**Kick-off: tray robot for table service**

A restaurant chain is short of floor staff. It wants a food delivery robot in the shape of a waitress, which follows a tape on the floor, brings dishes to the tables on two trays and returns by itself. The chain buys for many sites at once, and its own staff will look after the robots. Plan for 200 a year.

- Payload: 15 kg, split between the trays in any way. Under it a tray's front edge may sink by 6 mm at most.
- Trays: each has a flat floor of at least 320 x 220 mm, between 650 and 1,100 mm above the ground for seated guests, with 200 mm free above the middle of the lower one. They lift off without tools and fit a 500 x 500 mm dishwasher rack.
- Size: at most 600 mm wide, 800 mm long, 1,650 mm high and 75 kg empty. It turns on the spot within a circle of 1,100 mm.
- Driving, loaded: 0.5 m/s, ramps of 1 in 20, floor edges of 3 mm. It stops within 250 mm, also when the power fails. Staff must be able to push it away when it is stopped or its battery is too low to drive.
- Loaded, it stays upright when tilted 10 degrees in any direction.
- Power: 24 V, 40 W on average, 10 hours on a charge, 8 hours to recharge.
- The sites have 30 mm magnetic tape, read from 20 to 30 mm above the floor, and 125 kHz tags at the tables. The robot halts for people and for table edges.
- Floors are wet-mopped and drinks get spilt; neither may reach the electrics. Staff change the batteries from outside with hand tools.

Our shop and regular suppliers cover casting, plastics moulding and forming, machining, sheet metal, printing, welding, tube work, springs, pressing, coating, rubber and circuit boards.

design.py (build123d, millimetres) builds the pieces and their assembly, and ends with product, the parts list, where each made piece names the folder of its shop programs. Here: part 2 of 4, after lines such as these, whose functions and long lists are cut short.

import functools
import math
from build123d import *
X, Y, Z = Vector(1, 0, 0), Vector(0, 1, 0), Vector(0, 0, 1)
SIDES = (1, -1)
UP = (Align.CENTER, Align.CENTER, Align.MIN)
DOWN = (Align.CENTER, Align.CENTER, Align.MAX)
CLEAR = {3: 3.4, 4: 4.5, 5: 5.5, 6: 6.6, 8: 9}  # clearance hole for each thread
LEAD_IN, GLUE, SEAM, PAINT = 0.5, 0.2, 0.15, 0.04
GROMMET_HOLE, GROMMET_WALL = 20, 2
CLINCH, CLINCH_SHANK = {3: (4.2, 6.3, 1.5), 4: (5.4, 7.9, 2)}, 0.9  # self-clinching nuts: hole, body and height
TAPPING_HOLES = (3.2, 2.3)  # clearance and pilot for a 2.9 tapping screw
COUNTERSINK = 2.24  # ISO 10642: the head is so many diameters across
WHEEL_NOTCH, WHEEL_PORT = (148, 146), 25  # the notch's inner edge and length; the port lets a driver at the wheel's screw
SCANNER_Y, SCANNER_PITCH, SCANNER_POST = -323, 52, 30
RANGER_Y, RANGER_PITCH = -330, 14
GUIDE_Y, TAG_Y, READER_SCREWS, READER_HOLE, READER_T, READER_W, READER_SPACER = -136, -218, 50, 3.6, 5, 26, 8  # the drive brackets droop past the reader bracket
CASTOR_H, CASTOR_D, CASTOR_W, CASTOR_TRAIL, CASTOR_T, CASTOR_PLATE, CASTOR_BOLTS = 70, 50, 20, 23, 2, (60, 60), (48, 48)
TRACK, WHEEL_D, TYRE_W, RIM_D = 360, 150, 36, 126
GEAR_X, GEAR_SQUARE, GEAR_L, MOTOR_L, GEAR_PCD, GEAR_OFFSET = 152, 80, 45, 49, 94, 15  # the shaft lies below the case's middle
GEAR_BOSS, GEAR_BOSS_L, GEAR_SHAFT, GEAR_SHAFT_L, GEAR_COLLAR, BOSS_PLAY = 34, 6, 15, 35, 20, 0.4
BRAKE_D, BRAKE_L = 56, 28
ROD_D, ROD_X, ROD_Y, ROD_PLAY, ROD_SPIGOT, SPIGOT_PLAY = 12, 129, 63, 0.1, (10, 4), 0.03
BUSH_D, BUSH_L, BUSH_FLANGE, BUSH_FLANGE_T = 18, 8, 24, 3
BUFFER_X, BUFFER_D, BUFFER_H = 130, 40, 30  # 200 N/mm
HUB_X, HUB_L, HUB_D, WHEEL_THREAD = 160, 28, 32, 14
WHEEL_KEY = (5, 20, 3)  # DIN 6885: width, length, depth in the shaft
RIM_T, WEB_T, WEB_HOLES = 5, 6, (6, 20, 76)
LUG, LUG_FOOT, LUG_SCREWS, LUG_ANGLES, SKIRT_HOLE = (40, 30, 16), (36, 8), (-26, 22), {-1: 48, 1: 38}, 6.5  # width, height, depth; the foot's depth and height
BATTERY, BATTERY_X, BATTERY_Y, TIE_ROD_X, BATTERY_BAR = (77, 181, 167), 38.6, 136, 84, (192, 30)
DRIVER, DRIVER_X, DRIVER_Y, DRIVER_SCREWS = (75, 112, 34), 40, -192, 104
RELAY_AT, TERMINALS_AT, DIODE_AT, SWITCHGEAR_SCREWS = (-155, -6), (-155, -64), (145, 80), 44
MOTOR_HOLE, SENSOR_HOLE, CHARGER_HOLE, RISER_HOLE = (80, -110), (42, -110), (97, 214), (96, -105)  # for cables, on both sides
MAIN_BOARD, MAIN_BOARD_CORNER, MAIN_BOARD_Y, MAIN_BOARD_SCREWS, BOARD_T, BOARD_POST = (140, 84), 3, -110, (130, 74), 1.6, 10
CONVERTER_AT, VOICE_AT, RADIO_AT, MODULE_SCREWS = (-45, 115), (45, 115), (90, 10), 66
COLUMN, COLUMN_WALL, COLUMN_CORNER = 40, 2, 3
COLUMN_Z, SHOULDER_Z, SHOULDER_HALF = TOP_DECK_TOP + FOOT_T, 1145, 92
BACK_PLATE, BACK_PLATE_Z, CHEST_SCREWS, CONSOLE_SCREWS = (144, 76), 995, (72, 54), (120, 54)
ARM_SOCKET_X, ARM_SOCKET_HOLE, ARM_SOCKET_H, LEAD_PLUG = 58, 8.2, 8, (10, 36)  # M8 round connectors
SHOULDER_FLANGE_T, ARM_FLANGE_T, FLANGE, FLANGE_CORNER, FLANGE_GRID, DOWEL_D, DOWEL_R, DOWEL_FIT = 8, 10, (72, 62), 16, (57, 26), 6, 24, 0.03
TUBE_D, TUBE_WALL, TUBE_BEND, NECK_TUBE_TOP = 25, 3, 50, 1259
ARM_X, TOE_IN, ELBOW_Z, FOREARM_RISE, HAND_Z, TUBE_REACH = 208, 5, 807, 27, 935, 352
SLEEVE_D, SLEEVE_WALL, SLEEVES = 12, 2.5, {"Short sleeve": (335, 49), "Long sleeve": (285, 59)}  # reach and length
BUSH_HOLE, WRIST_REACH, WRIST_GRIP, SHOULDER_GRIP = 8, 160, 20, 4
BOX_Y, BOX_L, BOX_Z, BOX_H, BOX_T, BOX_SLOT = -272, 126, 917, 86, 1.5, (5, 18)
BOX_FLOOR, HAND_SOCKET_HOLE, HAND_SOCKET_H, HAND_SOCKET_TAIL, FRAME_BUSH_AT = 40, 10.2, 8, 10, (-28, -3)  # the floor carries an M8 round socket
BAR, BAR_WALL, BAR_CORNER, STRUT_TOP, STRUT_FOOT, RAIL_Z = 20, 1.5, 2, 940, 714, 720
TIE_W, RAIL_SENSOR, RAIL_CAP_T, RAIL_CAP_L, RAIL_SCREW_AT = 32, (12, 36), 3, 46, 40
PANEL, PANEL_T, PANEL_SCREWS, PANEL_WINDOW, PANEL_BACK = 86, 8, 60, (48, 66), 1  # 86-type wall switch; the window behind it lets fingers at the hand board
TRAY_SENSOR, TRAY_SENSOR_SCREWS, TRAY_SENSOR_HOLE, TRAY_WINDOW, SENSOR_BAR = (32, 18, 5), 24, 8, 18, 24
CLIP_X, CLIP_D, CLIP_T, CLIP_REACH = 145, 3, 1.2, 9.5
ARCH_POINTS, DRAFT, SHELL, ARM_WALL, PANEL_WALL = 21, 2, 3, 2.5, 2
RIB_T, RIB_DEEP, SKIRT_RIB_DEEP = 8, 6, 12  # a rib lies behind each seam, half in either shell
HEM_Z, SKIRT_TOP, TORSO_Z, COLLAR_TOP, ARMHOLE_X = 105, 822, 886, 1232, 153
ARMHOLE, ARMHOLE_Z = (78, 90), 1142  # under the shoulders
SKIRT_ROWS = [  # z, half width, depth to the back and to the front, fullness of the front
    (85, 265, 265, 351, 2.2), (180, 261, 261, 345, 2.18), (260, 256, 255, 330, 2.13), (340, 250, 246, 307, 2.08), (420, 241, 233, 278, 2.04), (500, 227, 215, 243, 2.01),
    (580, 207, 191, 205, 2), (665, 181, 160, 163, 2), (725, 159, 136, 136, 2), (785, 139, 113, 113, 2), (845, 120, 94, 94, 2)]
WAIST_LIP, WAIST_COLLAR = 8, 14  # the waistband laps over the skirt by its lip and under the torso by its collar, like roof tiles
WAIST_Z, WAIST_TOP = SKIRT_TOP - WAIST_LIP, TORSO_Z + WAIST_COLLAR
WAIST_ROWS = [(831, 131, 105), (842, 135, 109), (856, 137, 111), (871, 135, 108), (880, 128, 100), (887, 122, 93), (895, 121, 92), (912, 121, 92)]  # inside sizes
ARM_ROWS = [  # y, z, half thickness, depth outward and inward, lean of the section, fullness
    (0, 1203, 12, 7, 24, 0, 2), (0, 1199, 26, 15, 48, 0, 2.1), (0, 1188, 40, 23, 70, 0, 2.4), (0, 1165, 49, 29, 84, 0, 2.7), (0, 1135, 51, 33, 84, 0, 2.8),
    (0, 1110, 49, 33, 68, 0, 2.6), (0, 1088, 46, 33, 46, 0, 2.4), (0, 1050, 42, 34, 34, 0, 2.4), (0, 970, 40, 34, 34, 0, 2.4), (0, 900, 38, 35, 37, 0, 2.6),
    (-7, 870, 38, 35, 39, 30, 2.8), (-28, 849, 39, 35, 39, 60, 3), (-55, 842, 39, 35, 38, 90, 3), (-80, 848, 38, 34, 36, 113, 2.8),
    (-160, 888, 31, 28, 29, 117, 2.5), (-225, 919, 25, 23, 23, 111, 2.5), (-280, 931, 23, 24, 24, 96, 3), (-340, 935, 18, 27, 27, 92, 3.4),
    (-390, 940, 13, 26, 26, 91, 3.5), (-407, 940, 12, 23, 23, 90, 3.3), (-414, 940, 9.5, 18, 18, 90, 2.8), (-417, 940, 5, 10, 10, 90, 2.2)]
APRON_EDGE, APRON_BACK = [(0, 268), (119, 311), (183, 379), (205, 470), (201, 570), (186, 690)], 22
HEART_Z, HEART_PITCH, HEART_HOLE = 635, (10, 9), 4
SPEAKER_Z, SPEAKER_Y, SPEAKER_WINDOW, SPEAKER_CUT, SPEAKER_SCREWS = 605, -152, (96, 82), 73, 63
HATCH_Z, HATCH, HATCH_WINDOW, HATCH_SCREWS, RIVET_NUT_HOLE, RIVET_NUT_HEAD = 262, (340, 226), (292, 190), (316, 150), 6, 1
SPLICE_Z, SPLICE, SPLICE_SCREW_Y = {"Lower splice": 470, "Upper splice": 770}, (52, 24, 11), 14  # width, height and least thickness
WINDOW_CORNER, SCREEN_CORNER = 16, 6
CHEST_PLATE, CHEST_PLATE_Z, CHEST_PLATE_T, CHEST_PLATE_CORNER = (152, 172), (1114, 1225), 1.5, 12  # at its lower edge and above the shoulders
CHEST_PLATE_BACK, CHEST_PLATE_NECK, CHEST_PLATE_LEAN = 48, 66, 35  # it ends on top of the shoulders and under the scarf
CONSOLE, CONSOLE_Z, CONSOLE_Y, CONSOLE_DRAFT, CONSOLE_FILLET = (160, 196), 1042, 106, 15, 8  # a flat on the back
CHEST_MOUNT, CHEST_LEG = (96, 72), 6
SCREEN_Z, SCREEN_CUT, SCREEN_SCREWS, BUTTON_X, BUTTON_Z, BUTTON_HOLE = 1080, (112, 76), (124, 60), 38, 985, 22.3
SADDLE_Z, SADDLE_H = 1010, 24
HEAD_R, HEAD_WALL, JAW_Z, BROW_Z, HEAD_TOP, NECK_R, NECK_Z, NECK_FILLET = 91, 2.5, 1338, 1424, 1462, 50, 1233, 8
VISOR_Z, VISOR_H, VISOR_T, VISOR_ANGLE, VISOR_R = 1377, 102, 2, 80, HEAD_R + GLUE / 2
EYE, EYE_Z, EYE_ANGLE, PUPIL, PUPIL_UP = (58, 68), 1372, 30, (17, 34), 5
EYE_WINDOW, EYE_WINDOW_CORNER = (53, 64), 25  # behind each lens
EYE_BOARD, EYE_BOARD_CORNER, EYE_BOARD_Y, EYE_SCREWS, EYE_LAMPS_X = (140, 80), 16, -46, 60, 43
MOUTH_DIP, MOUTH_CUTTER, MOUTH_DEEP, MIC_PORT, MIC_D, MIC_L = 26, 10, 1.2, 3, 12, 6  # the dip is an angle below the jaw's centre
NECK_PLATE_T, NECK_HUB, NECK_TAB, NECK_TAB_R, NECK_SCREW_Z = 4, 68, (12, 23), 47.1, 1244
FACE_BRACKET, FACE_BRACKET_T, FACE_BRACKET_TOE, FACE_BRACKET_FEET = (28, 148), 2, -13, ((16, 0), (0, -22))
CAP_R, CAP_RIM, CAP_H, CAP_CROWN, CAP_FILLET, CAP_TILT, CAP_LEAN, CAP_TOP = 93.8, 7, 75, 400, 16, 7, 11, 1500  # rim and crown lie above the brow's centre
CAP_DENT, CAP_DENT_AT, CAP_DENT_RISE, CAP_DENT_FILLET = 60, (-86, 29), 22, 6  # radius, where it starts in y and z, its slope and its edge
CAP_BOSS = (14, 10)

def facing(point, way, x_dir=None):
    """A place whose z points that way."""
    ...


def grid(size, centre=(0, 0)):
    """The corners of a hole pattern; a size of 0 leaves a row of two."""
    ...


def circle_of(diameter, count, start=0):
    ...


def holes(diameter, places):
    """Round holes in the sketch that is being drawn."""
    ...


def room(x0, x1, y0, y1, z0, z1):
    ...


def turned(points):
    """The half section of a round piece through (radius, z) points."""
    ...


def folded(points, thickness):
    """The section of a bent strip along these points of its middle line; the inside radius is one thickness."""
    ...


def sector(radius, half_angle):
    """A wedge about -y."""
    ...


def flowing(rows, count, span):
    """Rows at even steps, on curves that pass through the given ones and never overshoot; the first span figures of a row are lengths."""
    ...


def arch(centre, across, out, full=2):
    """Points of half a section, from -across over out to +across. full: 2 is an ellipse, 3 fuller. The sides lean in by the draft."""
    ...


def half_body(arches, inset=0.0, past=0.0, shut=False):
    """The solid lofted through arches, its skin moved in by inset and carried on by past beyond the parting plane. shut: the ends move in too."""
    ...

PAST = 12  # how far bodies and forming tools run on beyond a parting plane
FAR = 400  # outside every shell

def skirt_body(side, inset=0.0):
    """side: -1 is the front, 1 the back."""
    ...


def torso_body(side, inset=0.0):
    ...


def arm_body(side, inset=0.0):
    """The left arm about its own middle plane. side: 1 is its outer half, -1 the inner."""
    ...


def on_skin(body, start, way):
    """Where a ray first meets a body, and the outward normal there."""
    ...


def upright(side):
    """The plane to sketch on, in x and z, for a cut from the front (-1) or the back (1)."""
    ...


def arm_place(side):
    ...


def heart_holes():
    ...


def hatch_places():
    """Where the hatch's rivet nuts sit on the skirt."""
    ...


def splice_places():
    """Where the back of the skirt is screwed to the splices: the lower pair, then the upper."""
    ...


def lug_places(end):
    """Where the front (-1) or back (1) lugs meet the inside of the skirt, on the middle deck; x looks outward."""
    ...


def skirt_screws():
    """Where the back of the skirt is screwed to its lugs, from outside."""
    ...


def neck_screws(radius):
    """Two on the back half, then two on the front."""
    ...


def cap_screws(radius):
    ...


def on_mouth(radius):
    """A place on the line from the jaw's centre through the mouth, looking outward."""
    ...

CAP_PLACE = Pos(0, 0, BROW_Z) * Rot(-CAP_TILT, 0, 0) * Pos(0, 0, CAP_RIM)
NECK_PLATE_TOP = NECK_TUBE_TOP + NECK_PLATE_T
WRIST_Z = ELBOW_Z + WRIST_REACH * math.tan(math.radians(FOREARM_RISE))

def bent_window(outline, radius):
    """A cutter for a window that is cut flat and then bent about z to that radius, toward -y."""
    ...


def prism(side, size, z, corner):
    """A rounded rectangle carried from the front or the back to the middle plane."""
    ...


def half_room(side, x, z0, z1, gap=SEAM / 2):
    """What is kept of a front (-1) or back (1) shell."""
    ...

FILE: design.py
def make_skirt_front():
    with BuildPart() as skirt:
        add(skirt_body(-1))
        add(skirt_body(-1, SHELL), mode=Mode.SUBTRACT)
        add(half_room(-1, 300, HEM_Z, SKIRT_TOP), mode=Mode.INTERSECT)
        add(prism(-1, SPEAKER_WINDOW, SPEAKER_Z, WINDOW_CORNER), mode=Mode.SUBTRACT)
    return skirt.part


def make_skirt_back():
    with BuildPart() as skirt:
        add(skirt_body(1))
        add(skirt_body(1, SHELL), mode=Mode.SUBTRACT)
        add(half_room(1, 300, HEM_Z, SKIRT_TOP), mode=Mode.INTERSECT)
        add(prism(1, HATCH_WINDOW, HATCH_Z, WINDOW_CORNER), mode=Mode.SUBTRACT)
        for d, places in ((RIVET_NUT_HOLE, hatch_places()), (CLEAR[4], splice_places()), (SKIRT_HOLE, skirt_screws())):
            with Locations(*places):
                Cylinder(d / 2, 4 * SHELL, mode=Mode.SUBTRACT)
    return skirt.part


HATCH_LIFT = RIVET_NUT_HEAD + 0.1


def make_hatch():
    with BuildPart() as hatch:
        add(skirt_body(1, -HATCH_LIFT - PANEL_WALL))
        add(skirt_body(1, -HATCH_LIFT), mode=Mode.SUBTRACT)
        add(half_room(1, HATCH[0] / 2, HATCH_Z - HATCH[1] / 2, HATCH_Z + HATCH[1] / 2), mode=Mode.INTERSECT)
        with Locations(*hatch_places()):
            Cylinder(CLEAR[4] / 2, 4 * SHELL, mode=Mode.SUBTRACT)
    return hatch.part


def apron_outline():
    edge = [(-x, z) for x, z in APRON_EDGE[:0:-1]] + APRON_EDGE
    with BuildSketch() as outline:
        with BuildLine():
            Spline(*edge)
            Polyline(edge[-1], (edge[-1][0], WAIST_Z), (edge[0][0], WAIST_Z), edge[0])
        make_face()
    return outline.sketch.face()


def make_apron():
    """A raised panel over the skirt's front, which is also the loudspeaker's grille."""
    outline = apron_outline()
    with BuildPart() as apron:
        add(skirt_body(-1, -GLUE / 4 - PANEL_WALL))
        add(skirt_body(-1, -GLUE / 4), mode=Mode.SUBTRACT)
        extrude(upright(-1) * outline, FAR - APRON_BACK, dir=Y, mode=Mode.INTERSECT)
        with BuildSketch(upright(-1)):
            with Locations(*heart_holes()):
                Circle(HEART_HOLE / 2)
        extrude(amount=100 - FAR, mode=Mode.SUBTRACT)
    return apron.part


def lug(end):
    """Screwed onto the middle deck, with its face on the inside of the skirt at x = 0."""
    (wide, high, deep), (long, foot), place = LUG, LUG_FOOT, lug_places(end)[0]
    sections = []
    for z in (0, high):
        near, mid, far = ((place.inverse() * Pos(on_skin(skirt_body(end, SHELL + GLUE / 2), (place * Pos(20, y, z)).position, -place.x_axis.direction)[0])).position.X
                          for y in (-wide / 2, 0, wide / 2))
        a, b, c, d = (Vector(x, side * wide / 2, z) for x, side in ((min(near, far), 1), (-deep, 1), (-deep, -1), (min(near, far), -1)))
        sections.append(Wire([Edge.make_three_point_arc(d, (mid, 0, z), a), Edge.make_line(a, b), Edge.make_line(b, c), Edge.make_line(c, d)]))
    with BuildPart() as block:
        add(Solid.make_loft(sections))
        add(room(-long, -deep, -wide / 2, wide / 2, 0, foot))
        with Locations(*grid((0, LUG_SCREWS[1]), (LUG_SCREWS[0], 0))):
            Hole(CLEAR[4] / 2)
        if end > 0:
            with Locations(place.inverse() * skirt_screws()[0]):
                Cylinder(6 / 2, SHELL + 11, align=DOWN, mode=Mode.SUBTRACT)
    return block.part


def make_skirt_lug():
    """The skirt's front is bonded to these two once they stand on the deck, which so serves as the jig."""
    return lug(-1)


def make_rear_lug():
    return lug(1)


def rib_edges(body, wall, rays, deep, across=Y):
    """Points along the outer and the inner edge of a seam's rib; each ray runs from inside the shells to their wall."""
    outer = []
    for start, way in rays:
        reach = min((on_skin(body(side, wall), start + way + across * (side * RIB_T / 2), way)[0] - start).dot(way) for side in SIDES)
        outer.append(start + way * (reach - GLUE / 2))
    normals = [(b - a).cross(across).normalized() for a, b in zip(outer[:1] + outer[:-1], outer[1:] + outer[-1:])]
    return outer, [point - normal * math.copysign(deep, normal.dot(way)) for point, normal, (_, way) in zip(outer, normals, rays)]


def rib(plane, *curves, more=(), less=()):
    """Cut flat, inside these curves of the seam's plane; it is bonded into one shell, and the other slips over it."""
    curves = [[plane.to_local_coords(point) for point in curve] for curve in curves]
    with BuildPart() as strip:
        with BuildSketch():
            with BuildLine():
                for curve, following in zip(curves, curves[1:] + curves[:1]):
                    Spline(*[(p.X, p.Y) for p in curve])
                    Line(*[(p.X, p.Y) for p in (curve[-1], following[0])])
            make_face()
            for mode, blocks in ((Mode.ADD, more), (Mode.SUBTRACT, less)):
                for x0, x1, z, high in blocks:
                    with Locations(((x0 + x1) / 2, z)):
                        Rectangle(x1 - x0, high, mode=mode)
        extrude(amount=RIB_T, dir=Z)
    return strip.part


def steps_from(low, high, count):
    return [low + (high - low) * k / count for k in range(count + 1)]


def make_skirt_rib():
    """Its two pockets place the splices."""
    outer, inner = rib_edges(skirt_body, SHELL, [(Z * z, X) for z in steps_from(HEM_Z + 4, SKIRT_TOP - 4, 18)], SKIRT_RIB_DEEP)
    backs = [(splice_back(z), z) for z in SPLICE_Z.values()]
    walls = [block for x, z in backs for block in ((x - RIB_T, x + RIB_T, z, SPLICE[1] + 2 * RIB_T), (x, x + 2 * RIB_T, z - RIB_T, SPLICE[1]))]
    return rib(Plane.XZ, outer, inner[::-1], more=walls, less=[(x - GLUE, x + 40, z, SPLICE[1] + 2 * GLUE) for x, z in backs])


def splice_back(z):
    wide, high, least = SPLICE
    return round(on_skin(skirt_body(1, SHELL + GLUE / 4), (300, wide / 2, z + high / 2), -X)[0].X - least)


def splice(name):
    """Bridges the skirt's seam on +x: bonded to the front half, screwed to the back. It has two holes, so that it serves either side."""
    z, (wide, high, _), body = SPLICE_Z[name], SPLICE, skirt_body(1, SHELL + GLUE / 4)
    flat = splice_back(z)
    pocket = splice_places()[2 * list(SPLICE_Z).index(name)] * Pos(0, 0, -SHELL)
    with BuildPart() as block:
        add(room(flat, 300, 0, wide / 2, z - high / 2, z + high / 2))
        add(body, mode=Mode.INTERSECT)
        with Locations(pocket):
            Cylinder(5 / 2, 18, mode=Mode.SUBTRACT)
        mirror(about=Plane.XZ)
    return block.part


def make_lower_splice():
    return splice("Lower splice")


def make_upper_splice():
    return splice("Upper splice")


def make_speaker_mount():
    outer = (SPEAKER_WINDOW[0] + 18, SPEAKER_WINDOW[1] + 18)
    with BuildPart() as mount:
        add(prism(-1, outer, SPEAKER_Z, WINDOW_CORNER + 9))
        add(skirt_body(-1, SHELL + GLUE), mode=Mode.INTERSECT)
        split(bisect_by=Plane.XZ.offset(-SPEAKER_Y), keep=Keep.TOP)
        with BuildSketch(Plane.XZ.offset(8 - SPEAKER_Y), mode=Mode.PRIVATE) as throat:
            with Locations((0, SPEAKER_Z)):
                RectangleRounded(*SPEAKER_WINDOW, WINDOW_CORNER)
        for rise in (0, 0.4):  # its roof rises, to meet the skirt squarely
            extrude(throat.sketch, 80, dir=Z * rise - Y, mode=Mode.SUBTRACT)
        with Locations(facing((0, SPEAKER_Y, SPEAKER_Z), Y, X)):
            Cylinder(SPEAKER_CUT / 2, 20, mode=Mode.SUBTRACT)
            with Locations(*grid((SPEAKER_SCREWS, SPEAKER_SCREWS))):
                Cylinder(4 / 2, 20, mode=Mode.SUBTRACT)
    return mount.part


@functools.cache
def waist_body(inset=0.0):
    """What the front half of the waistband encloses."""
    skirt = flowing(SKIRT_ROWS, 400, 3)
    lip = [min(skirt, key=lambda row: abs(row[0] - WAIST_Z - k * WAIST_LIP)) for k in (-2, -1, 0, 1)]
    rows = flowing([(z, a + 2 * GLUE, b + 2 * GLUE) for z, a, b, *_ in lip] + WAIST_ROWS, 36, 1)
    return half_body([arch(Z * z, X * a, Y * -b) for z, a, b in rows], inset, PAST + inset)


def make_waistband():
    with BuildPart() as band:
        add(waist_body(-PANEL_WALL))
        add(waist_body(), mode=Mode.SUBTRACT)
        add(half_room(-1, 300, WAIST_Z + GLUE, WAIST_TOP), mode=Mode.INTERSECT)
    return band.part


@functools.cache
def back_body(inset=0.0):
    """The back of the torso, with the raised flat that carries the screen and the buttons."""
    draft = math.radians(CONSOLE_DRAFT)
    shrink = inset * (1 / math.cos(draft) - math.tan(draft))
    with BuildPart() as body:
        with BuildSketch(Plane.XZ.offset(inset - CONSOLE_Y)):
            with Locations((0, CONSOLE_Z)):
                RectangleRounded(CONSOLE[0] - 2 * shrink, CONSOLE[1] - 2 * shrink, 20 - shrink)
        extrude(amount=36, taper=-CONSOLE_DRAFT)
        fillet(body.edges().group_by(Axis.Y)[-1], CONSOLE_FILLET - inset)
        add(torso_body(1, inset))
    return body.part


BUTTONS = [(x, BUTTON_Z) for x in (0, -BUTTON_X, BUTTON_X)]  # stop, main switch and brake release
CONSOLE_POSTS = grid(CONSOLE_SCREWS, (0, BACK_PLATE_Z))
CONSOLE_HOLES = {CLEAR[3]: grid(SCREEN_SCREWS, (0, SCREEN_Z)), CLEAR[5]: CONSOLE_POSTS}


def armholes():
    """They take the feather edge off the sawn flats."""
    with BuildSketch(Plane.YZ) as outline:
        with Locations((0, ARMHOLE_Z)):
            SlotOverall(*ARMHOLE[::-1], rotation=90)
    return extrude(outline.sketch, ARMHOLE_X + 1, both=True)


def make_torso_front():
    opening = armholes()
    with BuildPart() as torso:
        add(torso_body(-1))
        add(torso_body(-1, SHELL), mode=Mode.SUBTRACT)
        add(half_room(-1, ARMHOLE_X, TORSO_Z, COLLAR_TOP), mode=Mode.INTERSECT)
        add(opening, mode=Mode.SUBTRACT)
    return torso.part


def make_torso_back():
    outer, inner, opening = back_body(), back_body(SHELL), armholes()
    with BuildPart() as torso:
        add(outer)
        add(inner, mode=Mode.SUBTRACT)
        add(half_room(1, ARMHOLE_X, TORSO_Z, COLLAR_TOP), mode=Mode.INTERSECT)
        add(opening, mode=Mode.SUBTRACT)
        with BuildSketch(Plane.XZ.offset(-CONSOLE_Y)):
            with Locations((0, SCREEN_Z)):
                RectangleRounded(*SCREEN_CUT, SCREEN_CORNER)
            for d, places in (CONSOLE_HOLES | {BUTTON_HOLE: BUTTONS}).items():
                with Locations(*places):
                    Circle(d / 2)
        extrude(amount=2 * SHELL, both=True, mode=Mode.SUBTRACT)
    return torso.part


def make_torso_rib():
    outer, inner = rib_edges(torso_body, SHELL, [(Z * z, X) for z in steps_from(WAIST_TOP + 4, ARMHOLE_Z - 70, 8)], RIB_T)
    return rib(Plane.XZ, outer, inner[::-1])


def make_shoulder_rib():
    outer, inner = rib_edges(torso_body, SHELL, [(Vector(x, 0, SHOULDER_Z), Z) for x in steps_from(NECK_R + 16, ARMHOLE_X - 17, 8)], RIB_T)
    return rib(Plane.XZ, outer, inner[::-1])


YOKE_PLACE = Pos(0, 0, CHEST_PLATE_Z[0]) * Rot(-CHEST_PLATE_LEAN, 0, 0)


def make_chest_plate():
    """A yoke that widens up to the shoulders. It is drawn without its lean, as it stands in the printer."""
    own, (low, high) = YOKE_PLACE.inverse(), ((wide / 2, z) for wide, z in zip(CHEST_PLATE, CHEST_PLATE_Z))
    with BuildPart() as yoke:
        with BuildSketch(Plane(own * upright(-1).location)) as outline:
            Polygon(low, high, (-high[0], high[1]), (-low[0], low[1]), align=None)
            fillet(outline.vertices().group_by(Axis.Y)[0], CHEST_PLATE_CORNER)
        extrude(amount=CHEST_PLATE_BACK - FAR)
        with Locations(own):
            Cylinder(CHEST_PLATE_NECK, COLLAR_TOP, align=UP, mode=Mode.SUBTRACT)
        add(own * torso_body(-1, -GLUE - CHEST_PLATE_T), mode=Mode.INTERSECT)
        add(own * torso_body(-1, -GLUE), mode=Mode.SUBTRACT)
    return yoke.part


def make_chest_mount():
    """Bonded inside the chest; its two legs reach back to the plate on the column."""
    (wide, high), feet = CHEST_MOUNT, grid((CHEST_SCREWS[0], 0), (0, COLUMN / 2))
    with BuildPart() as mount:
        add(room(-wide / 2, wide / 2, -200, -50, BACK_PLATE_Z - high / 2, BACK_PLATE_Z + high / 2))
        add(torso_body(-1, SHELL + 4), mode=Mode.SUBTRACT)
        with BuildSketch(Plane.XY.offset(BACK_PLATE_Z)):
            with Locations(*feet):
                Rectangle(CHEST_LEG, 200, align=(Align.CENTER, Align.MAX))
                RectangleRounded(14, 16, 3, align=(Align.CENTER, Align.MAX))
        extrude(amount=high / 2, both=True)
        add(torso_body(-1, SHELL + GLUE).fuse(room(-60, 60, -40, 40, 900, 1100)), mode=Mode.INTERSECT)
        with Locations(*[facing((x, COLUMN / 2, z), -Y) for x, z in grid(CHEST_SCREWS, (0, BACK_PLATE_Z))]):
            Cylinder(6 / 2, 12, align=UP, mode=Mode.SUBTRACT)
    return mount.part


def wrist_place(side=1):
    """Where the lead leaves a forearm, in the arm's frame."""
    point, _ = on_skin(arm_body(1), (99, -WRIST_REACH, WRIST_Z), -X)
    return facing((side * (point.X + 0.4), point.Y, point.Z), X * side)


@functools.cache
def arm_half(side):
    with BuildPart() as half:
        add(arm_body(side))
        add(arm_body(side, ARM_WALL), mode=Mode.SUBTRACT)
        add(room(*sorted((side * SEAM / 2, side * 99)), -500, 99, 0, 1500), mode=Mode.INTERSECT)
        with Locations(*[(0, -reach, HAND_Z) for reach, _ in SLEEVES.values()]):
            Cylinder((SLEEVE_D + 0.5) / 2, 80, mode=Mode.SUBTRACT)
        if side > 0:
            with Locations(wrist_place()):
                Cylinder((BUSH_HOLE + 1) / 2, 12, mode=Mode.SUBTRACT)
        else:
            add(arm_place(1).inverse() * room(0, ARMHOLE_X + 1, -99, 99, 1000, 1500), mode=Mode.SUBTRACT)
    return half.part


def mirrored(shape):
    with BuildPart() as other:
        add(shape.mirror(Plane.YZ))
    return other.part


def make_left_arm_outer():
    return arm_half(1)


def make_left_arm_inner():
    return arm_half(-1)


def make_right_arm_outer():
    return mirrored(arm_half(1))


def make_right_arm_inner():
    return mirrored(arm_half(-1))


def make_arm_rib():
    """A hairpin behind the arm's seam: up its back from the elbow, across under the shoulder, and down its front to the wrist."""
    rows = [(Vector(0, y, z), Y.rotate(Axis.X, -lean)) for y, z, _, _, _, lean, _ in flowing(ARM_ROWS, 80, 5) if z < SHOULDER_Z + 48 and y > -WRIST_REACH - 30]
    back, front = (rib_edges(arm_body, ARM_WALL, [(at, way * side) for at, way in rows if side < 0 or way.Y > 0.9], RIB_DEEP, X) for side in SIDES)
    inside = [[p for p in edge[1] if p.Z < edge[0][0].Z - RIB_DEEP] for edge in (back, front)]
    return rib(Plane.YZ, back[0][::-1], front[0], inside[1][::-1], inside[0])


def make_arm_saddle():
    """Bonded between an arm half and the tube."""
    with BuildPart() as saddle:
        add(room(GLUE, 99, -18, 18, SADDLE_Z - SADDLE_H / 2, SADDLE_Z + SADDLE_H / 2))
        add(arm_body(1, ARM_WALL + GLUE), mode=Mode.INTERSECT)
        with Locations((0, 0, SADDLE_Z)):
            Cylinder(TUBE_D / 2 + GLUE, 2 * SADDLE_H, mode=Mode.SUBTRACT)
    return saddle.part


# ---------------------------------------------------------------- head

def make_neck_plate():
    """Welded onto the neck tube, turned by 45 degrees; the head's halves are screwed to its four tabs."""
    t, (wide, long), leg = NECK_PLATE_T, NECK_TAB, NECK_TAB_R - NECK_PLATE_T / 2
    with BuildPart() as spider:
        for plane in (Plane.XZ, Plane.YZ):
            extrude(plane * folded([(-leg, -long), (-leg, t / 2), (leg, t / 2), (leg, -long)], t), wide / 2, both=True)
        Cylinder(NECK_HUB / 2, t, align=UP)
        Hole(GROMMET_HOLE / 2)
        with Locations(*[Vector(p).rotate(Axis.Z, -45) for p in grid(*FACE_BRACKET_FEET)]):
            Hole(4 / 2)
        with Locations(*[facing((0, 0, NECK_SCREW_Z - NECK_TUBE_TOP), way) for way in (X, Y)]):
            Hole(4 / 2)
    return spider.part


def make_face_bracket():
    """Stands on the neck plate and carries the eye board."""
    t, (wide, high) = FACE_BRACKET_T, FACE_BRACKET
    web = EYE_BOARD_Y + BOARD_POST + t / 2
    with BuildPart() as bracket:
        extrude(Plane.YZ * folded([(FACE_BRACKET_TOE, t / 2), (web, t / 2), (web, high)], t), wide / 2, both=True)
        with Locations(*grid(*FACE_BRACKET_FEET)):
            Hole(CLEAR[4] / 2)
        with Locations(*[facing((x, 0, z), Y) for x, z in grid((0, EYE_SCREWS), (0, EYE_Z - NECK_PLATE_TOP))]):
            Hole(CLEAR[3] / 2)
    return bracket.part


def skull_section(inset):
    """Neck, jaw, face and brow, in x and z; it runs on beyond both trimmed ends."""
    r, neck = HEAD_R - inset, NECK_R - inset
    with BuildSketch() as section:
        with Locations((0, (JAW_Z + BROW_Z) / 2)):
            SlotCenterToCenter(BROW_Z - JAW_Z, 2 * r, rotation=90)
        with Locations((0, NECK_Z - PAST)):
            Rectangle(2 * neck, JAW_Z - NECK_Z, align=(Align.CENTER, Align.MIN))
        fillet(section.vertices().filter_by_position(Axis.Y, NECK_Z, JAW_Z - 1), NECK_FILLET + inset)
    return section.sketch.face()


@functools.cache
def skull(inset=0.0):
    section = skull_section(inset)
    with BuildPart() as solid:
        with BuildSketch(Plane.XZ):
            add(section)
            split(bisect_by=Plane.YZ)
        revolve(axis=Axis.Z)
    return solid.part


def head_half(side):
    outer, inner = skull(), skull(HEAD_WALL)
    with BuildPart() as half:
        add(outer)
        add(inner, mode=Mode.SUBTRACT)
        add(half_room(side, 99, NECK_Z, HEAD_TOP), mode=Mode.INTERSECT)
        with Locations(*neck_screws(NECK_R)):
            Cylinder(CLEAR[4] / 2, 4 * HEAD_WALL, mode=Mode.SUBTRACT)
    return half.part


def make_head_back():
    shell = head_half(1)
    with BuildPart() as head:
        add(shell)
        with Locations(*cap_screws(HEAD_R)):
            Cylinder(TAPPING_HOLES[0] / 2, 4 * HEAD_WALL, mode=Mode.SUBTRACT)
    return head.part


def make_head_rib():
    outer, inner = skull_section(HEAD_WALL + GLUE), skull_section(HEAD_WALL + GLUE + RIB_T)
    with BuildPart() as strip:
        with BuildSketch():
            add(outer)
            add(inner, mode=Mode.SUBTRACT)
            with Locations((0, HEAD_TOP - 2)):
                Rectangle(HEAD_R, 2 * HEAD_R, align=(Align.MIN, Align.MAX), mode=Mode.INTERSECT)
        extrude(amount=RIB_T)
    return strip.part


def make_cap_boss():
    """Bonded inside the head, for a cap screw; z = 0 is the head's inner face."""
    (across, high), r = CAP_BOSS, HEAD_R - HEAD_WALL - GLUE / 4
    with BuildPart() as boss:
        Cylinder(across / 2, high, align=DOWN)
        with Locations((0, 0, HEAD_WALL - HEAD_R)):
            Sphere(r, rotation=(0, 90, 0), mode=Mode.INTERSECT)
        Hole(TAPPING_HOLES[1] / 2)
    return boss.part


MOUTH_AXIS = on_mouth(HEAD_R - MOUTH_DEEP + MOUTH_CUTTER / 2).position


def make_head_front():
    shell = head_half(-1)
    with BuildPart() as head:
        add(shell)
        for side in SIDES:
            add(Rot(0, 0, side * EYE_ANGLE) * prism(-1, EYE_WINDOW, EYE_Z, EYE_WINDOW_CORNER), mode=Mode.SUBTRACT)
        with Locations(facing(MOUTH_AXIS, X)):
            Cylinder(MOUTH_CUTTER / 2, HEAD_R, mode=Mode.SUBTRACT)
        with Locations(on_mouth(HEAD_R)):
            Cylinder(MIC_PORT / 2, 4 * HEAD_WALL, mode=Mode.SUBTRACT)
    return head.part


VISOR_MID = VISOR_R + VISOR_T / 2


def oval(size, up=0, grow=0.0):
    return Face(Wire(Edge.make_ellipse(size[0] / 2 + grow, size[1] / 2 + grow, Plane((0, up, 0)))))


def visor_band():
    with BuildPart() as band:
        with BuildSketch():
            Circle(VISOR_R + VISOR_T)
            Circle(VISOR_R, mode=Mode.SUBTRACT)
            add(sector(VISOR_R, VISOR_ANGLE), mode=Mode.INTERSECT)
        extrude(amount=VISOR_H / 2, both=True)
    return band.part


def make_visor():
    band = visor_band()
    with BuildPart() as visor:
        add(band)
        for side in SIDES:
            add(Rot(0, 0, side * EYE_ANGLE) * bent_window(oval(EYE, EYE_Z - VISOR_Z, GLUE / 2), VISOR_MID), mode=Mode.SUBTRACT)
    return visor.part


def make_eye_lens():
    """The ring that the lamps behind it light."""
    band = visor_band()
    with BuildPart() as lens:
        add(band)
        add(bent_window(oval(EYE), VISOR_MID), mode=Mode.INTERSECT)
        add(bent_window(oval(PUPIL, PUPIL_UP, GLUE / 2), VISOR_MID), mode=Mode.SUBTRACT)
    return lens.part


def make_pupil():
    band = visor_band()
    with BuildPart() as pupil:
        add(band)
        add(bent_window(oval(PUPIL), VISOR_MID), mode=Mode.INTERSECT)
    return pupil.part


@functools.cache
def cap_body(inset=0.0):
    """A ball with a flattened crown and a dent over the badge. z = 0 is the rim; below it the side runs straight on."""
    r = CAP_R - inset
    rim = math.sqrt(r ** 2 - CAP_RIM ** 2)
    crown = Axis((0, 0, -CAP_RIM), Z.rotate(Axis.X, CAP_LEAN))
    with BuildPart() as body:
        with BuildSketch(Plane(crown.position, crown.direction.cross(X), X)) as section:
            Circle(r)
            with Locations((0, CAP_H - CAP_CROWN)):
                Circle(CAP_CROWN - inset, mode=Mode.INTERSECT)
            split(bisect_by=Plane.YZ)
            fillet([v for v in section.sketch_local.vertices() if v.X > 1 and v.Y > CAP_H / 2], CAP_FILLET - inset)
        revolve(axis=crown)
        split(bisect_by=Plane.XY)
        Cone(rim + (PAST + inset) * CAP_RIM / rim, rim, PAST + inset, rotation=(0, 0, 90), align=DOWN)
        with Locations(facing((0, *CAP_DENT_AT), Y.rotate(Axis.X, CAP_DENT_RISE), X) * Pos(0, -CAP_DENT)):
            Cylinder(CAP_DENT + inset, 4 * CAP_R, mode=Mode.SUBTRACT)
        fillet(body.faces().filter_by(GeomType.CYLINDER).edges(), CAP_DENT_FILLET - inset)
    return body.part


def make_cap():
    outer, inner = cap_body(), cap_body(HEAD_WALL)
    with BuildPart() as cap:
        add(outer)
        add(inner, mode=Mode.SUBTRACT)
        split(bisect_by=Plane.XY)
        with Locations(*[CAP_PLACE.inverse() * place for place in cap_screws(CAP_R)]):
            Cylinder(TAPPING_HOLES[0] / 2, 4 * HEAD_WALL, mode=Mode.SUBTRACT)
    return cap.part


# ---------------------------------------------------------------- bought: standard parts

SOCKET_HEAD = {5: (8.5, 5, 4), 6: (10, 6, 5), 8: (13, 8, 6)}  # diameter, height, key
BUTTON_HEAD = {3: (5.7, 1.65, 2), 4: (7.6, 2.2, 2.5), 5: (9.5, 2.75, 3), 6: (10.5, 3.3, 4), 8: (14, 4.4, 5)}
LOCK_NUT = {6: (10, 5.2, 1.8)}  # across flats, height, collar


@functools.cache
def make_screw(name):
    """ISO 4762, 7380 or 10642, by its name."""
    d, length = map(int, name.split("M")[1].split("x"))
    if name.startswith("ISO10642"):
        return make_countersunk_screw(d, length)
    button = name.startswith("ISO7380")
    head, high, key = (BUTTON_HEAD if button else SOCKET_HEAD)[d]
    with BuildPart() as screw:
        with BuildSketch(Plane.XZ):
            with BuildLine():
                top, rim = ((0.2 * head, high), (head / 2, 0.15 * high)) if button else ((head / 2 - 0.4, high), (head / 2, high - 0.4))
                Polyline(top, (0, high), (0, -length), (0.4 * d, -length), (d / 2, 0.1 * d - length), (d / 2, 0), (head / 2, 0), rim)
                RadiusArc(top, rim, 0.7 * head) if button else Line(top, rim)
            make_face()
        revolve(axis=Axis.Z)
        with BuildSketch(Plane.XY.offset(high)):
            RegularPolygon(key / 2, 6, major_radius=False)
        extrude(amount=-0.6 * high, mode=Mode.SUBTRACT)
    return screw.part

def make_countersunk_screw(d, length):
    """ISO 10642."""
    head, cone = COUNTERSINK * d / 2, (COUNTERSINK - 1) * d / 2
    with BuildPart() as screw:
        revolve(turned([(0, -length), (0.4 * d, -length), (d / 2, 0.1 * d - length), (d / 2, -cone), (head, 0), (0, 0)]), Axis.Z)
        with BuildSketch():
            RegularPolygon(BUTTON_HEAD[d][2] / 2, 6, major_radius=False)
        extrude(amount=-0.6 * cone, mode=Mode.SUBTRACT)
    return screw.part


def make_clinch_nut(d):
    shank, body, high = CLINCH[d]
    with BuildPart() as clinch:
        Cylinder(body / 2, high, align=UP)
        Cylinder(shank / 2, CLINCH_SHANK, align=DOWN)
        Hole(d / 2)
    return clinch.part


def make_tapping_screw(length):
    """2.9, pan head."""
    with BuildPart() as screw:
        revolve(turned([(0, -length), (0.3, -length), (1.45, 2.3 - length), (1.45, 0), (2.75, 0), (2.75, 1.4), (1.8, 2.4), (0, 2.4)]), Axis.Z)
        with Locations((0, 0, 2.4)):
            for turn in (0, 90):
                Box(3, 0.6, 1.4, rotation=(0, 0, turn), align=DOWN, mode=Mode.SUBTRACT)
    return screw.part


def nut(d, flats, high, collar=0.0):
    with BuildPart() as hexagon:
        with BuildSketch():
            RegularPolygon(flats / 2, 6, major_radius=False)
        extrude(amount=high)
        if collar:
            Cylinder(0.47 * flats, high + collar, align=UP)
        Hole(d / 2)
    return hexagon.part


def make_lock_nut(d):
    flats, high, collar = LOCK_NUT[d]
    blank = nut(d, flats, high)
    with BuildPart() as locking:
        add(blank)
        with Locations((0, 0, high)):
            Cone(0.47 * flats, 0.4 * flats, collar, align=UP)
        Hole(d / 2)
    return locking.part


def make_standoff(d, flats, length, deep):
    with BuildPart() as post:
        Cylinder(0.59 * flats, length, align=UP)
        chamfer(post.edges().filter_by(GeomType.CIRCLE), 0.08 * flats)
        with BuildSketch():
            RegularPolygon(flats / 2, 6, major_radius=False, rotation=30)
        extrude(amount=length, mode=Mode.INTERSECT)
        with Locations((0, 0, 0), (0, 0, length - deep)):
            Cylinder(d / 2, deep, align=UP, mode=Mode.SUBTRACT)
    return post.part


def make_dome_nut():
    blank = nut(6, 10, 4.8, 2.4)
    with BuildPart() as dome:
        add(blank)
        with Locations((0, 0, 7.2)):
            Sphere(4.7, arc_size1=0, align=UP)
    return dome.part


def make_rod(d, length):
    with BuildPart() as rod:
        Cylinder(d / 2, length, align=DOWN)
    return rod.part


def make_dowel():
    with BuildPart() as dowel:
        Cylinder(DOWEL_D / 2, 16, align=UP)
        chamfer(dowel.edges().filter_by(GeomType.CIRCLE), LEAD_IN)
    return dowel.part


def make_insert(d, length):
    with BuildPart() as insert:
        Cylinder((d + 1) / 2, length, align=DOWN)
        Hole(d / 2)
    return insert.part


def make_rivet_nut():
    with BuildPart() as rivet:
        revolve(turned([(2, -10), (2.95, -10), (2.95, 0), (4.5, 0), (4.5, RIVET_NUT_HEAD), (2.35, RIVET_NUT_HEAD), (2.35, -5.5), (2, -5.5)]), Axis.Z)
    return rivet.part


def make_bush():
    bore, out, rim = ROD_D / 2, BUSH_D / 2, BUSH_FLANGE / 2
    with BuildPart() as bush:
        revolve(turned([(bore, BUSH_FLANGE_T), (rim, BUSH_FLANGE_T), (rim, 0), (out, 0), (out, BUSH_FLANGE_T - BUSH_L + 0.4),
                        (out - 0.4, BUSH_FLANGE_T - BUSH_L), (bore, BUSH_FLANGE_T - BUSH_L)]), Axis.Z)
        chamfer(bush.edges().filter_by(GeomType.CIRCLE).group_by(SortBy.RADIUS)[0], 0.4)
    return bush.part


def make_grommet(across, t):
    """For a hole of that size in a wall of that thickness."""
    bore, hole = across / 2 - GROMMET_WALL, across / 2
    with BuildPart() as grommet:
        revolve(turned([(bore, 2), (hole + 2.5, 2), (hole + 2.5, 0), (hole, 0), (hole, -t), (hole + 1.5, -t), (hole + 1.5, -t - 0.6),
                        (hole - 0.2, -t - 2.5), (bore, -t - 2.5)]), Axis.Z)
    return grommet.part


def make_cable_bush(across, grip):
    """A head, and a barb that springs out behind the wall."""
    r = across / 2
    with BuildPart() as bush:
        revolve(turned([(r - 1, 1.5), (r + 2, 1.5), (r + 2, 0), (r, 0), (r, -grip), (r + 0.4, -grip), (r - 0.4, -grip - 2), (r - 1, -grip - 2)]), Axis.Z)
    return bush.part


def make_port_plug():
    r = WHEEL_PORT / 2
    with BuildPart() as plug:
        revolve(turned([(0, 1.2), (r + 1, 1.2), (r + 2, 0), (r, 0), (r, -2.5), (r + 0.6, -2.5), (r - 0.5, -5), (r - 2, -5), (r - 2, -0.5), (0, -0.5)]), Axis.Z)
    return plug.part


def make_slot_plug():
    """A head, a neck in the wall and a barb behind it."""
    wide, long = BOX_SLOT
    with BuildPart() as plug:
        for grow, z, high in ((2, 0, 1), (0, -BOX_T, BOX_T), (0.8, -2 * BOX_T, BOX_T)):
            with BuildSketch(Plane.XY.offset(z)):
                SlotOverall(long + grow, wide + grow, rotation=90)
            extrude(amount=high)
        chamfer(plug.edges().group_by(Axis.Z)[0], 1)
    return plug.part


def make_cable_clip():
    """Drawn closed: the lead runs along y, and the screw stands at +x."""
    r = CLIP_D / 2 + CLIP_T
    with BuildPart() as clip:
        with BuildSketch(Plane.XZ):
            Rectangle(CLIP_REACH + 5, 2 * CLIP_T, align=(Align.MIN, Align.MIN))
            with Locations((0, r)):
                Circle(r)
                Circle(CLIP_D / 2, mode=Mode.SUBTRACT)
        extrude(amount=5, both=True)
        fillet(clip.edges().filter_by(Axis.Z).group_by(Axis.X)[-1], 4)
        with Locations((CLIP_REACH, 0)):
            Hole(4.4 / 2)
    return clip.part


def make_rail_plug():
    with BuildPart() as plug:
        with BuildSketch():
            RectangleRounded(BAR, BAR, 3)
        extrude(amount=3)
        fillet(plug.edges().group_by(Axis.Z)[-1], 1.2)
        with BuildSketch():
            RectangleRounded(BAR - 5.4, BAR - 5.4, 0.5)
        extrude(amount=-11)
        with BuildSketch(*[Plane.XY.offset(-11 * k / 4.6) for k in range(1, 5)]):  # ribs
            RectangleRounded(BAR - 2 * BAR_WALL + 0.08, BAR - 2 * BAR_WALL + 0.08, 1.5)
        extrude(amount=0.9)
        with BuildSketch():
            RectangleRounded(BAR - 7.8, BAR - 7.8, 0.5)
        extrude(amount=-11, mode=Mode.SUBTRACT)
    return plug.part


def make_buffer():
    with BuildPart() as buffer:
        Cylinder(BUFFER_D / 2, BUFFER_H, align=DOWN)
        Cylinder(8 / 2, 8, align=DOWN, mode=Mode.SUBTRACT)
    return buffer.part


# ---------------------------------------------------------------- bought: units

def make_castor_plate():
    with BuildPart() as top:
        with BuildSketch():
            RectangleRounded(*CASTOR_PLATE, 5)
            holes(6.2, grid(CASTOR_BOLTS))
        extrude(amount=-CASTOR_T)
        revolve(turned([(0, -CASTOR_T), (14.4, -CASTOR_T), (18.4, -5.9), (4, -5.9), (4, -12.2), (5.8, -12.2), (3.6, -14), (0, -14)]), Axis.Z)  # race and king pin
    return top.part


CASTOR_AXLE = (-CASTOR_TRAIL, 0, CASTOR_D / 2 - CASTOR_H)


def make_castor_fork():
    leg, crown = 12.5 + CASTOR_T / 2, -10 - CASTOR_T / 2
    with BuildPart() as fork:
        extrude(Plane.YZ * folded([(-leg, -CASTOR_H), (-leg, crown), (leg, crown), (leg, -CASTOR_H)], CASTOR_T), CASTOR_D, both=True)
        with BuildSketch(Plane.XZ):
            with Locations(CASTOR_AXLE[::2]):
                Circle(7.8)
            with Locations((0, -14)):
                Rectangle(40, 8)
            make_hull()
        extrude(amount=CASTOR_D, both=True, mode=Mode.INTERSECT)
        with Locations((0, 0, -10)):
            Cone(20, 18.4, 4, align=UP)
        Cylinder(4.1, 40, mode=Mode.SUBTRACT)
        with Locations(facing(CASTOR_AXLE, Y)):
            Cylinder(3, 2 * leg + CASTOR_T + 8)
        with BuildSketch(*[Plane(facing(CASTOR_AXLE, Y * side, X)).offset(leg + CASTOR_T / 2) for side in SIDES]):  # bolt head and nut
            RegularPolygon(4.8, 6, major_radius=False)
        extrude(amount=3.9)
    return fork.part


def make_castor_wheel():
    with BuildPart() as wheel:
        with Locations(facing(CASTOR_AXLE, Y)):
            Cylinder(CASTOR_D / 2, CASTOR_W)
            fillet(wheel.edges().filter_by(GeomType.CIRCLE), 3.2)
            with Locations(*[(0, 0, side * CASTOR_W / 2) for side in SIDES]):
                Cylinder(CASTOR_D / 3, 12, mode=Mode.SUBTRACT)
            Cylinder(7.4, 24.6)
            Hole(3.1)
    return wheel.part


GEAR_BOLTS = [(x - GEAR_OFFSET, y) for x, y in circle_of(GEAR_PCD, 4, 45)]


def make_gearhead():
    """Its face lies on z = 0, about the shaft."""
    with BuildPart() as case:
        with BuildSketch():
            with Locations((-GEAR_OFFSET, 0)):
                RectangleRounded(GEAR_SQUARE, GEAR_SQUARE, 6)
        extrude(amount=-GEAR_L)
        Cylinder(GEAR_BOSS / 2, GEAR_BOSS_L, align=UP)
        chamfer(case.edges().group_by(Axis.Z)[-1], LEAD_IN)
        Cylinder(GEAR_COLLAR / 2 + 0.05, 30, mode=Mode.SUBTRACT)
        with Locations(*GEAR_BOLTS):
            Cylinder(5 / 2, 12, align=DOWN, mode=Mode.SUBTRACT)
    return case.part


def make_motor():
    """Brushless, with Hall sensors under its back cover; z = 0 is the gearhead's face."""
    with BuildPart() as motor:
        with BuildSketch(Plane.XY.offset(-GEAR_L)):
            RectangleRounded(GEAR_SQUARE, GEAR_SQUARE, 6)
        extrude(amount=-8)
        with Locations((0, 0, -GEAR_L)):
            Cylinder(GEAR_SQUARE / 2 - 2, MOTOR_L, align=DOWN)
        chamfer(motor.edges().group_by(Axis.Z)[0], 3)
        with Locations((-GEAR_SQUARE / 2, 0, MOTOR_HOLE[0] - GEAR_X)):
            Box(12, 22, 16)  # plug for phases and sensors
    return motor.part


def make_brake():
    """On the motor's back end: springs close it, and its coil opens it."""
    with BuildPart() as brake:
        Cylinder(BRAKE_D / 2, BRAKE_L, align=DOWN)
        chamfer(brake.edges().group_by(Axis.Z)[0], 2)
        with Locations((-BRAKE_D / 2, 0, -BRAKE_L / 2)):
            Box(16, 16, 10)  # plug for the coil
    return brake.part


def make_gearmotor_shaft():
    """With its key, the collar that the wheel seats on, and a tapped end."""
    (wide, long, deep), seat = WHEEL_KEY, HUB_X - GEAR_X
    with BuildPart() as shaft:
        Cylinder((GEAR_SHAFT - 0.02) / 2, GEAR_SHAFT_L, align=UP)
        chamfer(shaft.edges().group_by(Axis.Z)[-1], LEAD_IN)
        with Locations((0, 0, seat)):
            Cylinder(GEAR_COLLAR / 2, seat + 14.9, align=DOWN)
        with BuildSketch(Plane.YZ.offset(GEAR_SHAFT / 2 - deep)):
            with Locations((0, (seat + GEAR_SHAFT_L) / 2)):
                SlotOverall(long, wide, rotation=90)
        extrude(amount=wide)
        with Locations((0, 0, GEAR_SHAFT_L)):
            Cylinder(5 / 2, WHEEL_THREAD, align=DOWN, mode=Mode.SUBTRACT)
    return shaft.part


def make_wheel_centre():
    """Bored H7, with a DIN 6885 keyway; z = 0 is the hub's seat."""
    rim, hub, bore, c, (wide, _, deep) = RIM_D / 2, HUB_D / 2, GEAR_SHAFT / 2, LEAD_IN, WHEEL_KEY
    near, low, high, far = (TRACK / 2 - HUB_X + size / 2 for size in (-TYRE_W, -WEB_T, WEB_T, TYRE_W))
    with BuildPart() as wheel:
        revolve(turned([(bore, c), (bore + c, 0), (hub, 0), (hub, low), (rim - RIM_T, low), (rim - RIM_T, near), (rim, near), (rim, far), (rim - RIM_T, far),
                        (rim - RIM_T, high), (hub, high), (hub, HUB_L), (bore + c, HUB_L), (bore, HUB_L - c)]), Axis.Z)
        add(room(0, bore - deep + wide + 0.3, -wide / 2, wide / 2, 0, HUB_L), mode=Mode.SUBTRACT)
        with Locations(*circle_of(WEB_HOLES[2], WEB_HOLES[0], 30)):
            Hole(WEB_HOLES[1] / 2)
    return wheel.part


def make_tyre():
    with BuildPart() as tyre:
        Cylinder(WHEEL_D / 2, TYRE_W)
        fillet(tyre.edges().filter_by(GeomType.CIRCLE), 4)
        Hole(RIM_D / 2)
    return tyre.part


def module(size, feet, hole, terminals=()):
    """A cased unit with a foot at each of its screw holes; terminals: (x, y, z, length, width, height) of its plugs and terminal blocks."""
    with BuildPart() as case:
        with BuildSketch():
            RectangleRounded(*size[:2], 2)
        extrude(amount=size[2])
        with BuildSketch():
            along_x = abs(feet[0][0]) > 0
            RectangleRounded(*((2 * abs(feet[0][0]) + 10, min(size[1], 16)) if along_x else (size[0] - 6, 2 * abs(feet[0][1]) + 10)), 3)
            holes(hole, feet)
        extrude(amount=2)
        for x, y, z, *block in terminals:
            with Locations((x, y, z)):
                Box(*block, align=UP)
    return case.part


def make_driver():
    return module((DRIVER[0], DRIVER[1] - 20, DRIVER[2]), grid((0, DRIVER_SCREWS)), CLEAR[4],
                  [(0, 36, DRIVER[2], 40, 10, 10), (-20, -36, DRIVER[2], 20, 10, 10), (18, -36, DRIVER[2], 24, 10, 10)])


def make_relay():
    return module((30, 30, 32), grid((SWITCHGEAR_SCREWS, 0)), CLEAR[4], [(0, 0, 32, 22, 22, 8)])


def make_fuse_holder():
    return module((30, 16, 22), grid((SWITCHGEAR_SCREWS, 0)), CLEAR[4], [(0, 0, 22, 26, 8, 6)])


def make_breaker():
    return module((32, 20, 26), grid((SWITCHGEAR_SCREWS, 0)), CLEAR[4], [(side * 10, 0, 26, 6, 6, 8) for side in SIDES])


def make_charge_diode():
    return module((32, 22, 16), grid((SWITCHGEAR_SCREWS, 0)), CLEAR[4], [(side * 10, 0, 16, 6, 6, 8) for side in SIDES])


def make_terminals():
    return module((30, 60, 18), grid((SWITCHGEAR_SCREWS, 0)), CLEAR[4], [(0, y, 18, 26, 10, 6) for y in (-22.5, -7.5, 7.5, 22.5)])


def make_converter():
    return module((58, 52, 22), grid((0, MODULE_SCREWS)), CLEAR[4], [(0, -18, 22, 40, 10, 8)])


def make_voice_module():
    return module((60, 52, 18), grid((0, MODULE_SCREWS)), CLEAR[4], [(0, -18, 18, 48, 10, 8)])


def make_radio():
    return module((32, 52, 16), grid((0, MODULE_SCREWS)), CLEAR[4], [(0, -18, 16, 16, 8, 8), (0, 16, 16, 8, 8, 90)])


BATTERY_POSTS = (52, 76)  # across, and behind the middle


def make_battery():
    with BuildPart() as battery:
        with BuildSketch():
            RectangleRounded(*BATTERY[:2], 3)
        extrude(amount=BATTERY[2])
        with Locations(*[(x, y, BATTERY[2]) for x, y in grid((BATTERY_POSTS[0] + 8, 0), (0, BATTERY_POSTS[1] + 4))]):
            Box(28, 28, 14, align=DOWN, mode=Mode.SUBTRACT)
        with Locations(*[(x, y, BATTERY[2]) for x, y in grid((BATTERY_POSTS[0], 0), (0, BATTERY_POSTS[1]))]):
            Box(12, 3, 14, align=DOWN)
    return battery.part


def sensor(size, screws, d=3, deep=6):
    """A potted sensor that stands on z = 0 on its tapped face."""
    with BuildPart() as case:
        with BuildSketch():
            RectangleRounded(*size[:2], 1.5)
        extrude(amount=size[2])
        with Locations(*grid((screws, 0))):
            Cylinder(d / 2, deep, align=UP, mode=Mode.SUBTRACT)
    return case.part


def make_guide_sensor():
    return sensor((160, 24, 17), READER_SCREWS)


def make_tag_reader():
    return sensor((80, 26, 17), READER_SCREWS)


def make_ranger():
    return sensor((24, 13, 14), RANGER_PITCH)


def make_scanner():
    with BuildPart() as scanner:
        with BuildSketch():
            RectangleRounded(SCANNER_PITCH + 10, 14, 4)
            holes(CLEAR[4], grid((SCANNER_PITCH, 0)))
        extrude(amount=2)
        with BuildSketch():
            with Locations((0, 5)):
                RectangleRounded(42, 36, 6)
        extrude(amount=16)
        with Locations((0, 5, 16)):
            Cone(18, 16, 28, align=UP)  # the window that it scans through
    return scanner.part


def make_tray_sensor():
    with BuildPart() as case:
        Box(*TRAY_SENSOR, align=DOWN)
        with Locations(*grid((TRAY_SENSOR_SCREWS, 0))):
            Hole(CLEAR[3] / 2)
        Cylinder(3, 1, align=DOWN, mode=Mode.SUBTRACT)  # lens
    return case.part


def make_rail_sensor():
    """z = 0 is the back of its rim."""
    across, long = RAIL_SENSOR
    with BuildPart() as probe:
        Cylinder(across / 2 + 1.5, 1.5, align=UP)
        fillet(probe.edges().group_by(Axis.Z)[-1], 0.8)
        Cylinder(across / 2, long, align=DOWN)
        chamfer(probe.edges().group_by(Axis.Z)[0], LEAD_IN)
        with Locations((0, 0, 1.5)):
            Cylinder(across / 2 - 1, 0.5, align=DOWN, mode=Mode.SUBTRACT)
    return probe.part


def make_lead_plug():
    """z = 0 is the end of its sleeve; its thread points to -z."""
    across, long = LEAD_PLUG
    with BuildPart() as plug:
        revolve(turned([(0, -6), (3.6, -6), (4, -5.6), (4, 0), (across / 2, 0), (across / 2, long - 10), (3, long), (0, long)]), Axis.Z)
    return plug.part


def make_arm_socket():
    """The back of its collar lies on z = 0."""
    with BuildPart() as socket:
        revolve(turned([(0, -9), (4, -9), (4, 0), (6, 0), (6, ARM_SOCKET_H), (4, ARM_SOCKET_H), (4, 1), (0, 1)]), Axis.Z)
    return socket.part


def make_hand_socket():
    """Goes in from behind its panel, whose back lies on z = 0."""
    with BuildPart() as socket:
        revolve(turned([(0, -HAND_SOCKET_TAIL), (2.5, -HAND_SOCKET_TAIL), (2.5, -7), (5, -7), (5, -2), (6.5, -2), (6.5, 0), (5, 0), (5, HAND_SOCKET_H - 0.4),
                        (4.6, HAND_SOCKET_H), (4, HAND_SOCKET_H), (4, 1), (0, 1)]), Axis.Z)
    return socket.part


def make_touch_panel():
    with BuildPart() as panel:
        with BuildSketch():
            RectangleRounded(PANEL, PANEL, 3)
        extrude(amount=PANEL_T)
        chamfer(panel.edges().group_by(Axis.Z)[-1], 1)
        with BuildSketch():
            RectangleRounded(PANEL_WINDOW[0] - 2, PANEL_WINDOW[1] - 2, 3)
        extrude(amount=-PANEL_BACK)
        with Locations((0, 0, PANEL_T)):
            Cylinder(15, 0.4, align=DOWN, mode=Mode.SUBTRACT)
            with Locations(*grid((PANEL_SCREWS, 0))):
                CounterBoreHole(CLEAR[3] / 2, 3.2, 4)
    return panel.part


def make_screen():
    with BuildPart() as screen:
        with BuildSketch():
            RectangleRounded(136, 92, 4)
        extrude(amount=7)
        with BuildSketch():
            RectangleRounded(SCREEN_CUT[0] - 1, SCREEN_CUT[1] - 1, SCREEN_CORNER)
        extrude(amount=-24)
        with Locations((0, 0, 7)):
            Box(110, 66, 1, align=DOWN, mode=Mode.SUBTRACT)
        with Locations(*grid(SCREEN_SCREWS)):
            Cylinder(3 / 2, 6, align=UP, mode=Mode.SUBTRACT)
    return screen.part


def make_stop_body():
    with BuildPart() as body:
        Cylinder(14.75, 11, align=UP)
        fillet(body.edges().group_by(Axis.Z)[-1], 1.2)
        Cylinder(11, 13, align=DOWN)
        with Locations((0, 0, 11)):
            Cylinder(9.17, 12, mode=Mode.SUBTRACT)
    return body.part


def make_stop_head():
    with BuildPart() as head:
        with Locations((0, 0, 39)):
            Cylinder(20, 19, align=DOWN)
        fillet(head.edges().group_by(Axis.Z)[-1], 9.5)
        fillet(head.edges().group_by(Axis.Z)[0], 1.5)
        with Locations((0, 0, 10.2)):
            Cylinder(9.02, 26, align=UP)
        with BuildSketch(Plane.XY.offset(39)):  # arrows that show the way to release it
            for angle in (0, 120, 240):
                SlotArc(CenterArc((0, 0), 7.6, angle, 60), 1.4)
                with Locations(Rot(0, 0, angle) * Pos(7.6, 0) * Rot(0, 0, 30)):
                    RegularPolygon(2.8, 3)
        extrude(amount=-0.7, mode=Mode.SUBTRACT)
    return head.part


def make_release_button():
    """Flush; body, nut and contact blocks are shaped like the stop button's."""
    with BuildPart() as button:
        with Locations((0, 0, 9.2)):
            Cylinder(9.02, 2.3, align=UP)
        fillet(button.edges().sort_by(Axis.Z)[-1], 0.5)
    return button.part


def make_stop_nut():
    with BuildPart() as ring:
        with Locations((0, 0, -5)):
            Cylinder(14.5, 6)
            with PolarLocations(14.5, 12):
                Cylinder(1.45, 6, mode=Mode.SUBTRACT)
            Hole(11)
    return ring.part


def make_stop_contacts():
    with BuildPart() as contacts:
        with Locations((0, 0, -16)):
            Box(29.5, 29.5, 6)
        fillet(contacts.edges().filter_by(Axis.Z), 2)
        with Locations((5, 0, -47), (-5, 0, -47)):
            Box(9.7, 38, 28, align=UP)
            with Locations((0, 19, 8), (0, -19, 8)):
                Box(4.5, 12, 4.5, mode=Mode.SUBTRACT)  # the wires go in here
            with Locations((0, 14, 0), (0, -14, 0)):  # terminal screws
                Cylinder(3.25, 6, mode=Mode.SUBTRACT)
                with Locations((0, 0, 1)):
                    Cylinder(2.75, 2.4, align=UP)
                    Box(5.5, 1, 1.6, mode=Mode.SUBTRACT)
    return contacts.part


def make_switch_body():
    with BuildPart() as body:
        revolve(turned([(0, -30), (10, -30), (10, -16), (11, -16), (11, 0), (12.5, 0), (12.5, 1.4), (11.7, 2.2), (8.6, 2.2), (8.6, -3.4), (0, -3.4)]), Axis.Z)
        with Locations(*[(x, 0, -30) for x in (-5.5, 0, 5.5)]):
            Box(0.5, 2.8, 7, align=DOWN)
            with Locations(facing((0, 0, -5), X)):
                Cylinder(0.6, 1, mode=Mode.SUBTRACT)
    return body.part


def make_switch_button():
    with BuildPart() as button:
        with Locations((0, 0, -0.3)):
            Cylinder(8.5, 2.8, align=UP)
        fillet(button.edges().sort_by(Axis.Z)[-1], 0.25)
    return button.part


def panel_nut(d, flats, z, high):
    with BuildPart() as thin:
        with BuildSketch(Plane.XY.offset(z)):
            RegularPolygon(flats / 2, 6, major_radius=False)
            Circle(d / 2 + 0.04, mode=Mode.SUBTRACT)
        extrude(amount=high)
    return thin.part


def make_charge_socket():
    with BuildPart() as socket:
        revolve(turned([(0, -7.5), (8, -7.5), (8, -2.5), (9.5, -2.5), (9.5, 0), (8, 0), (8, 11.5), (6.6, 11.5), (6.6, 0), (0, 0)]), Axis.Z)
        with Locations(*[(x, y, -12) for x, y in circle_of(7.6, 3)]):
            Cylinder(1, 20, align=UP)
    return socket.part


def make_socket_cap():
    with BuildPart() as cap:
        revolve(turned([(0, 11.5), (7.98, 11.5), (7.98, 5), (10, 5), (10, 12.5), (9, 13.5), (0, 13.5)]), Axis.Z)
    return cap.part


def make_speaker():
    """The back of its flange lies on z = 0, the sound goes to +z."""
    with BuildPart() as speaker:
        with BuildSketch():
            RectangleRounded(78, 78, 8)
            holes(4, grid((SPEAKER_SCREWS, SPEAKER_SCREWS)))
            Circle(35, mode=Mode.SUBTRACT)
        extrude(amount=1)
        revolve(turned([(0, -12), (10, -16), (34, 1), (36, 1), (36, 0), (26, -20), (25, -20), (25, -34), (0, -34)]), Axis.Z)
        with Locations((3, -24, -21), (-3, -24, -21)):
            Box(2.4, 9, 0.6, align=(Align.CENTER, Align.MAX, Align.CENTER))  # solder tags
    return speaker.part


def make_microphone():
    with BuildPart() as capsule:
        Cylinder(MIC_D / 2, MIC_L, align=DOWN)
    return capsule.part


def make_cap_badge():
    """Gilt wings, bent to the cap."""
    with BuildPart() as badge:
        with Locations((0, 0, BROW_Z)):
            Sphere(CAP_R + 1.6)
            Sphere(CAP_R + GLUE / 2, mode=Mode.SUBTRACT)
        with BuildSketch(upright(-1)):
            with Locations((0, BROW_Z + 20.5)):
                Polygon((0, 0), (12, 6), (18, 19), (13, 19), (8, 10), (0, 5), (-8, 10), (-13, 19), (-18, 19), (-12, 6), align=None)
        extrude(amount=20 - FAR, mode=Mode.INTERSECT)
    return badge.part


SCARF_TAILS = [  # x, y, z, half width, half thickness
    [(62, -52, 1224, 8, 6), (84, -46, 1230, 13, 5), (112, -42, 1227, 14, 4), (138, -42, 1217, 12, 4), (158, -50, 1203, 11, 4), (172, -52, 1196, 4, 2)],
    [(62, -56, 1222, 8, 6), (70, -78, 1208, 12, 5), (70, -97, 1183, 13, 4), (56, -108, 1157, 13, 4), (42, -116, 1132, 16, 4), (36, -121, 1104, 6, 2)]]


def make_scarf():
    """A rolled square of silk: twice round the neck, a knot on the left and two tails."""
    with BuildPart() as scarf:
        with BuildSketch(Plane.XZ):
            for r, z, wide, high in ((65, 1233, 9, 11), (NECK_R + 10, 1247, 8, 11)):
                with Locations((r, z)):
                    Ellipse(wide, high)
        revolve(axis=Axis.Z)
        with Locations((60, -52, 1234)):
            Sphere(17)
        for tail in SCARF_TAILS:
            line = Edge.make_spline([Vector(row[:3]) for row in tail])
            ways = [line.tangent_at(line.param_at_point(row[:3])) for row in tail]
            add(Solid.make_loft([Wire(Edge.make_ellipse(wide, thick, Plane((x, y, z), way.cross(Z - Y), way))) for (x, y, z, wide, thick), way in zip(tail, ways)]))
    return scarf.part


# ---------------------------------------------------------------- where the copies go

def level(points, z, way=Z):
    return [facing((x, y, z), way, X) for x, y in points]
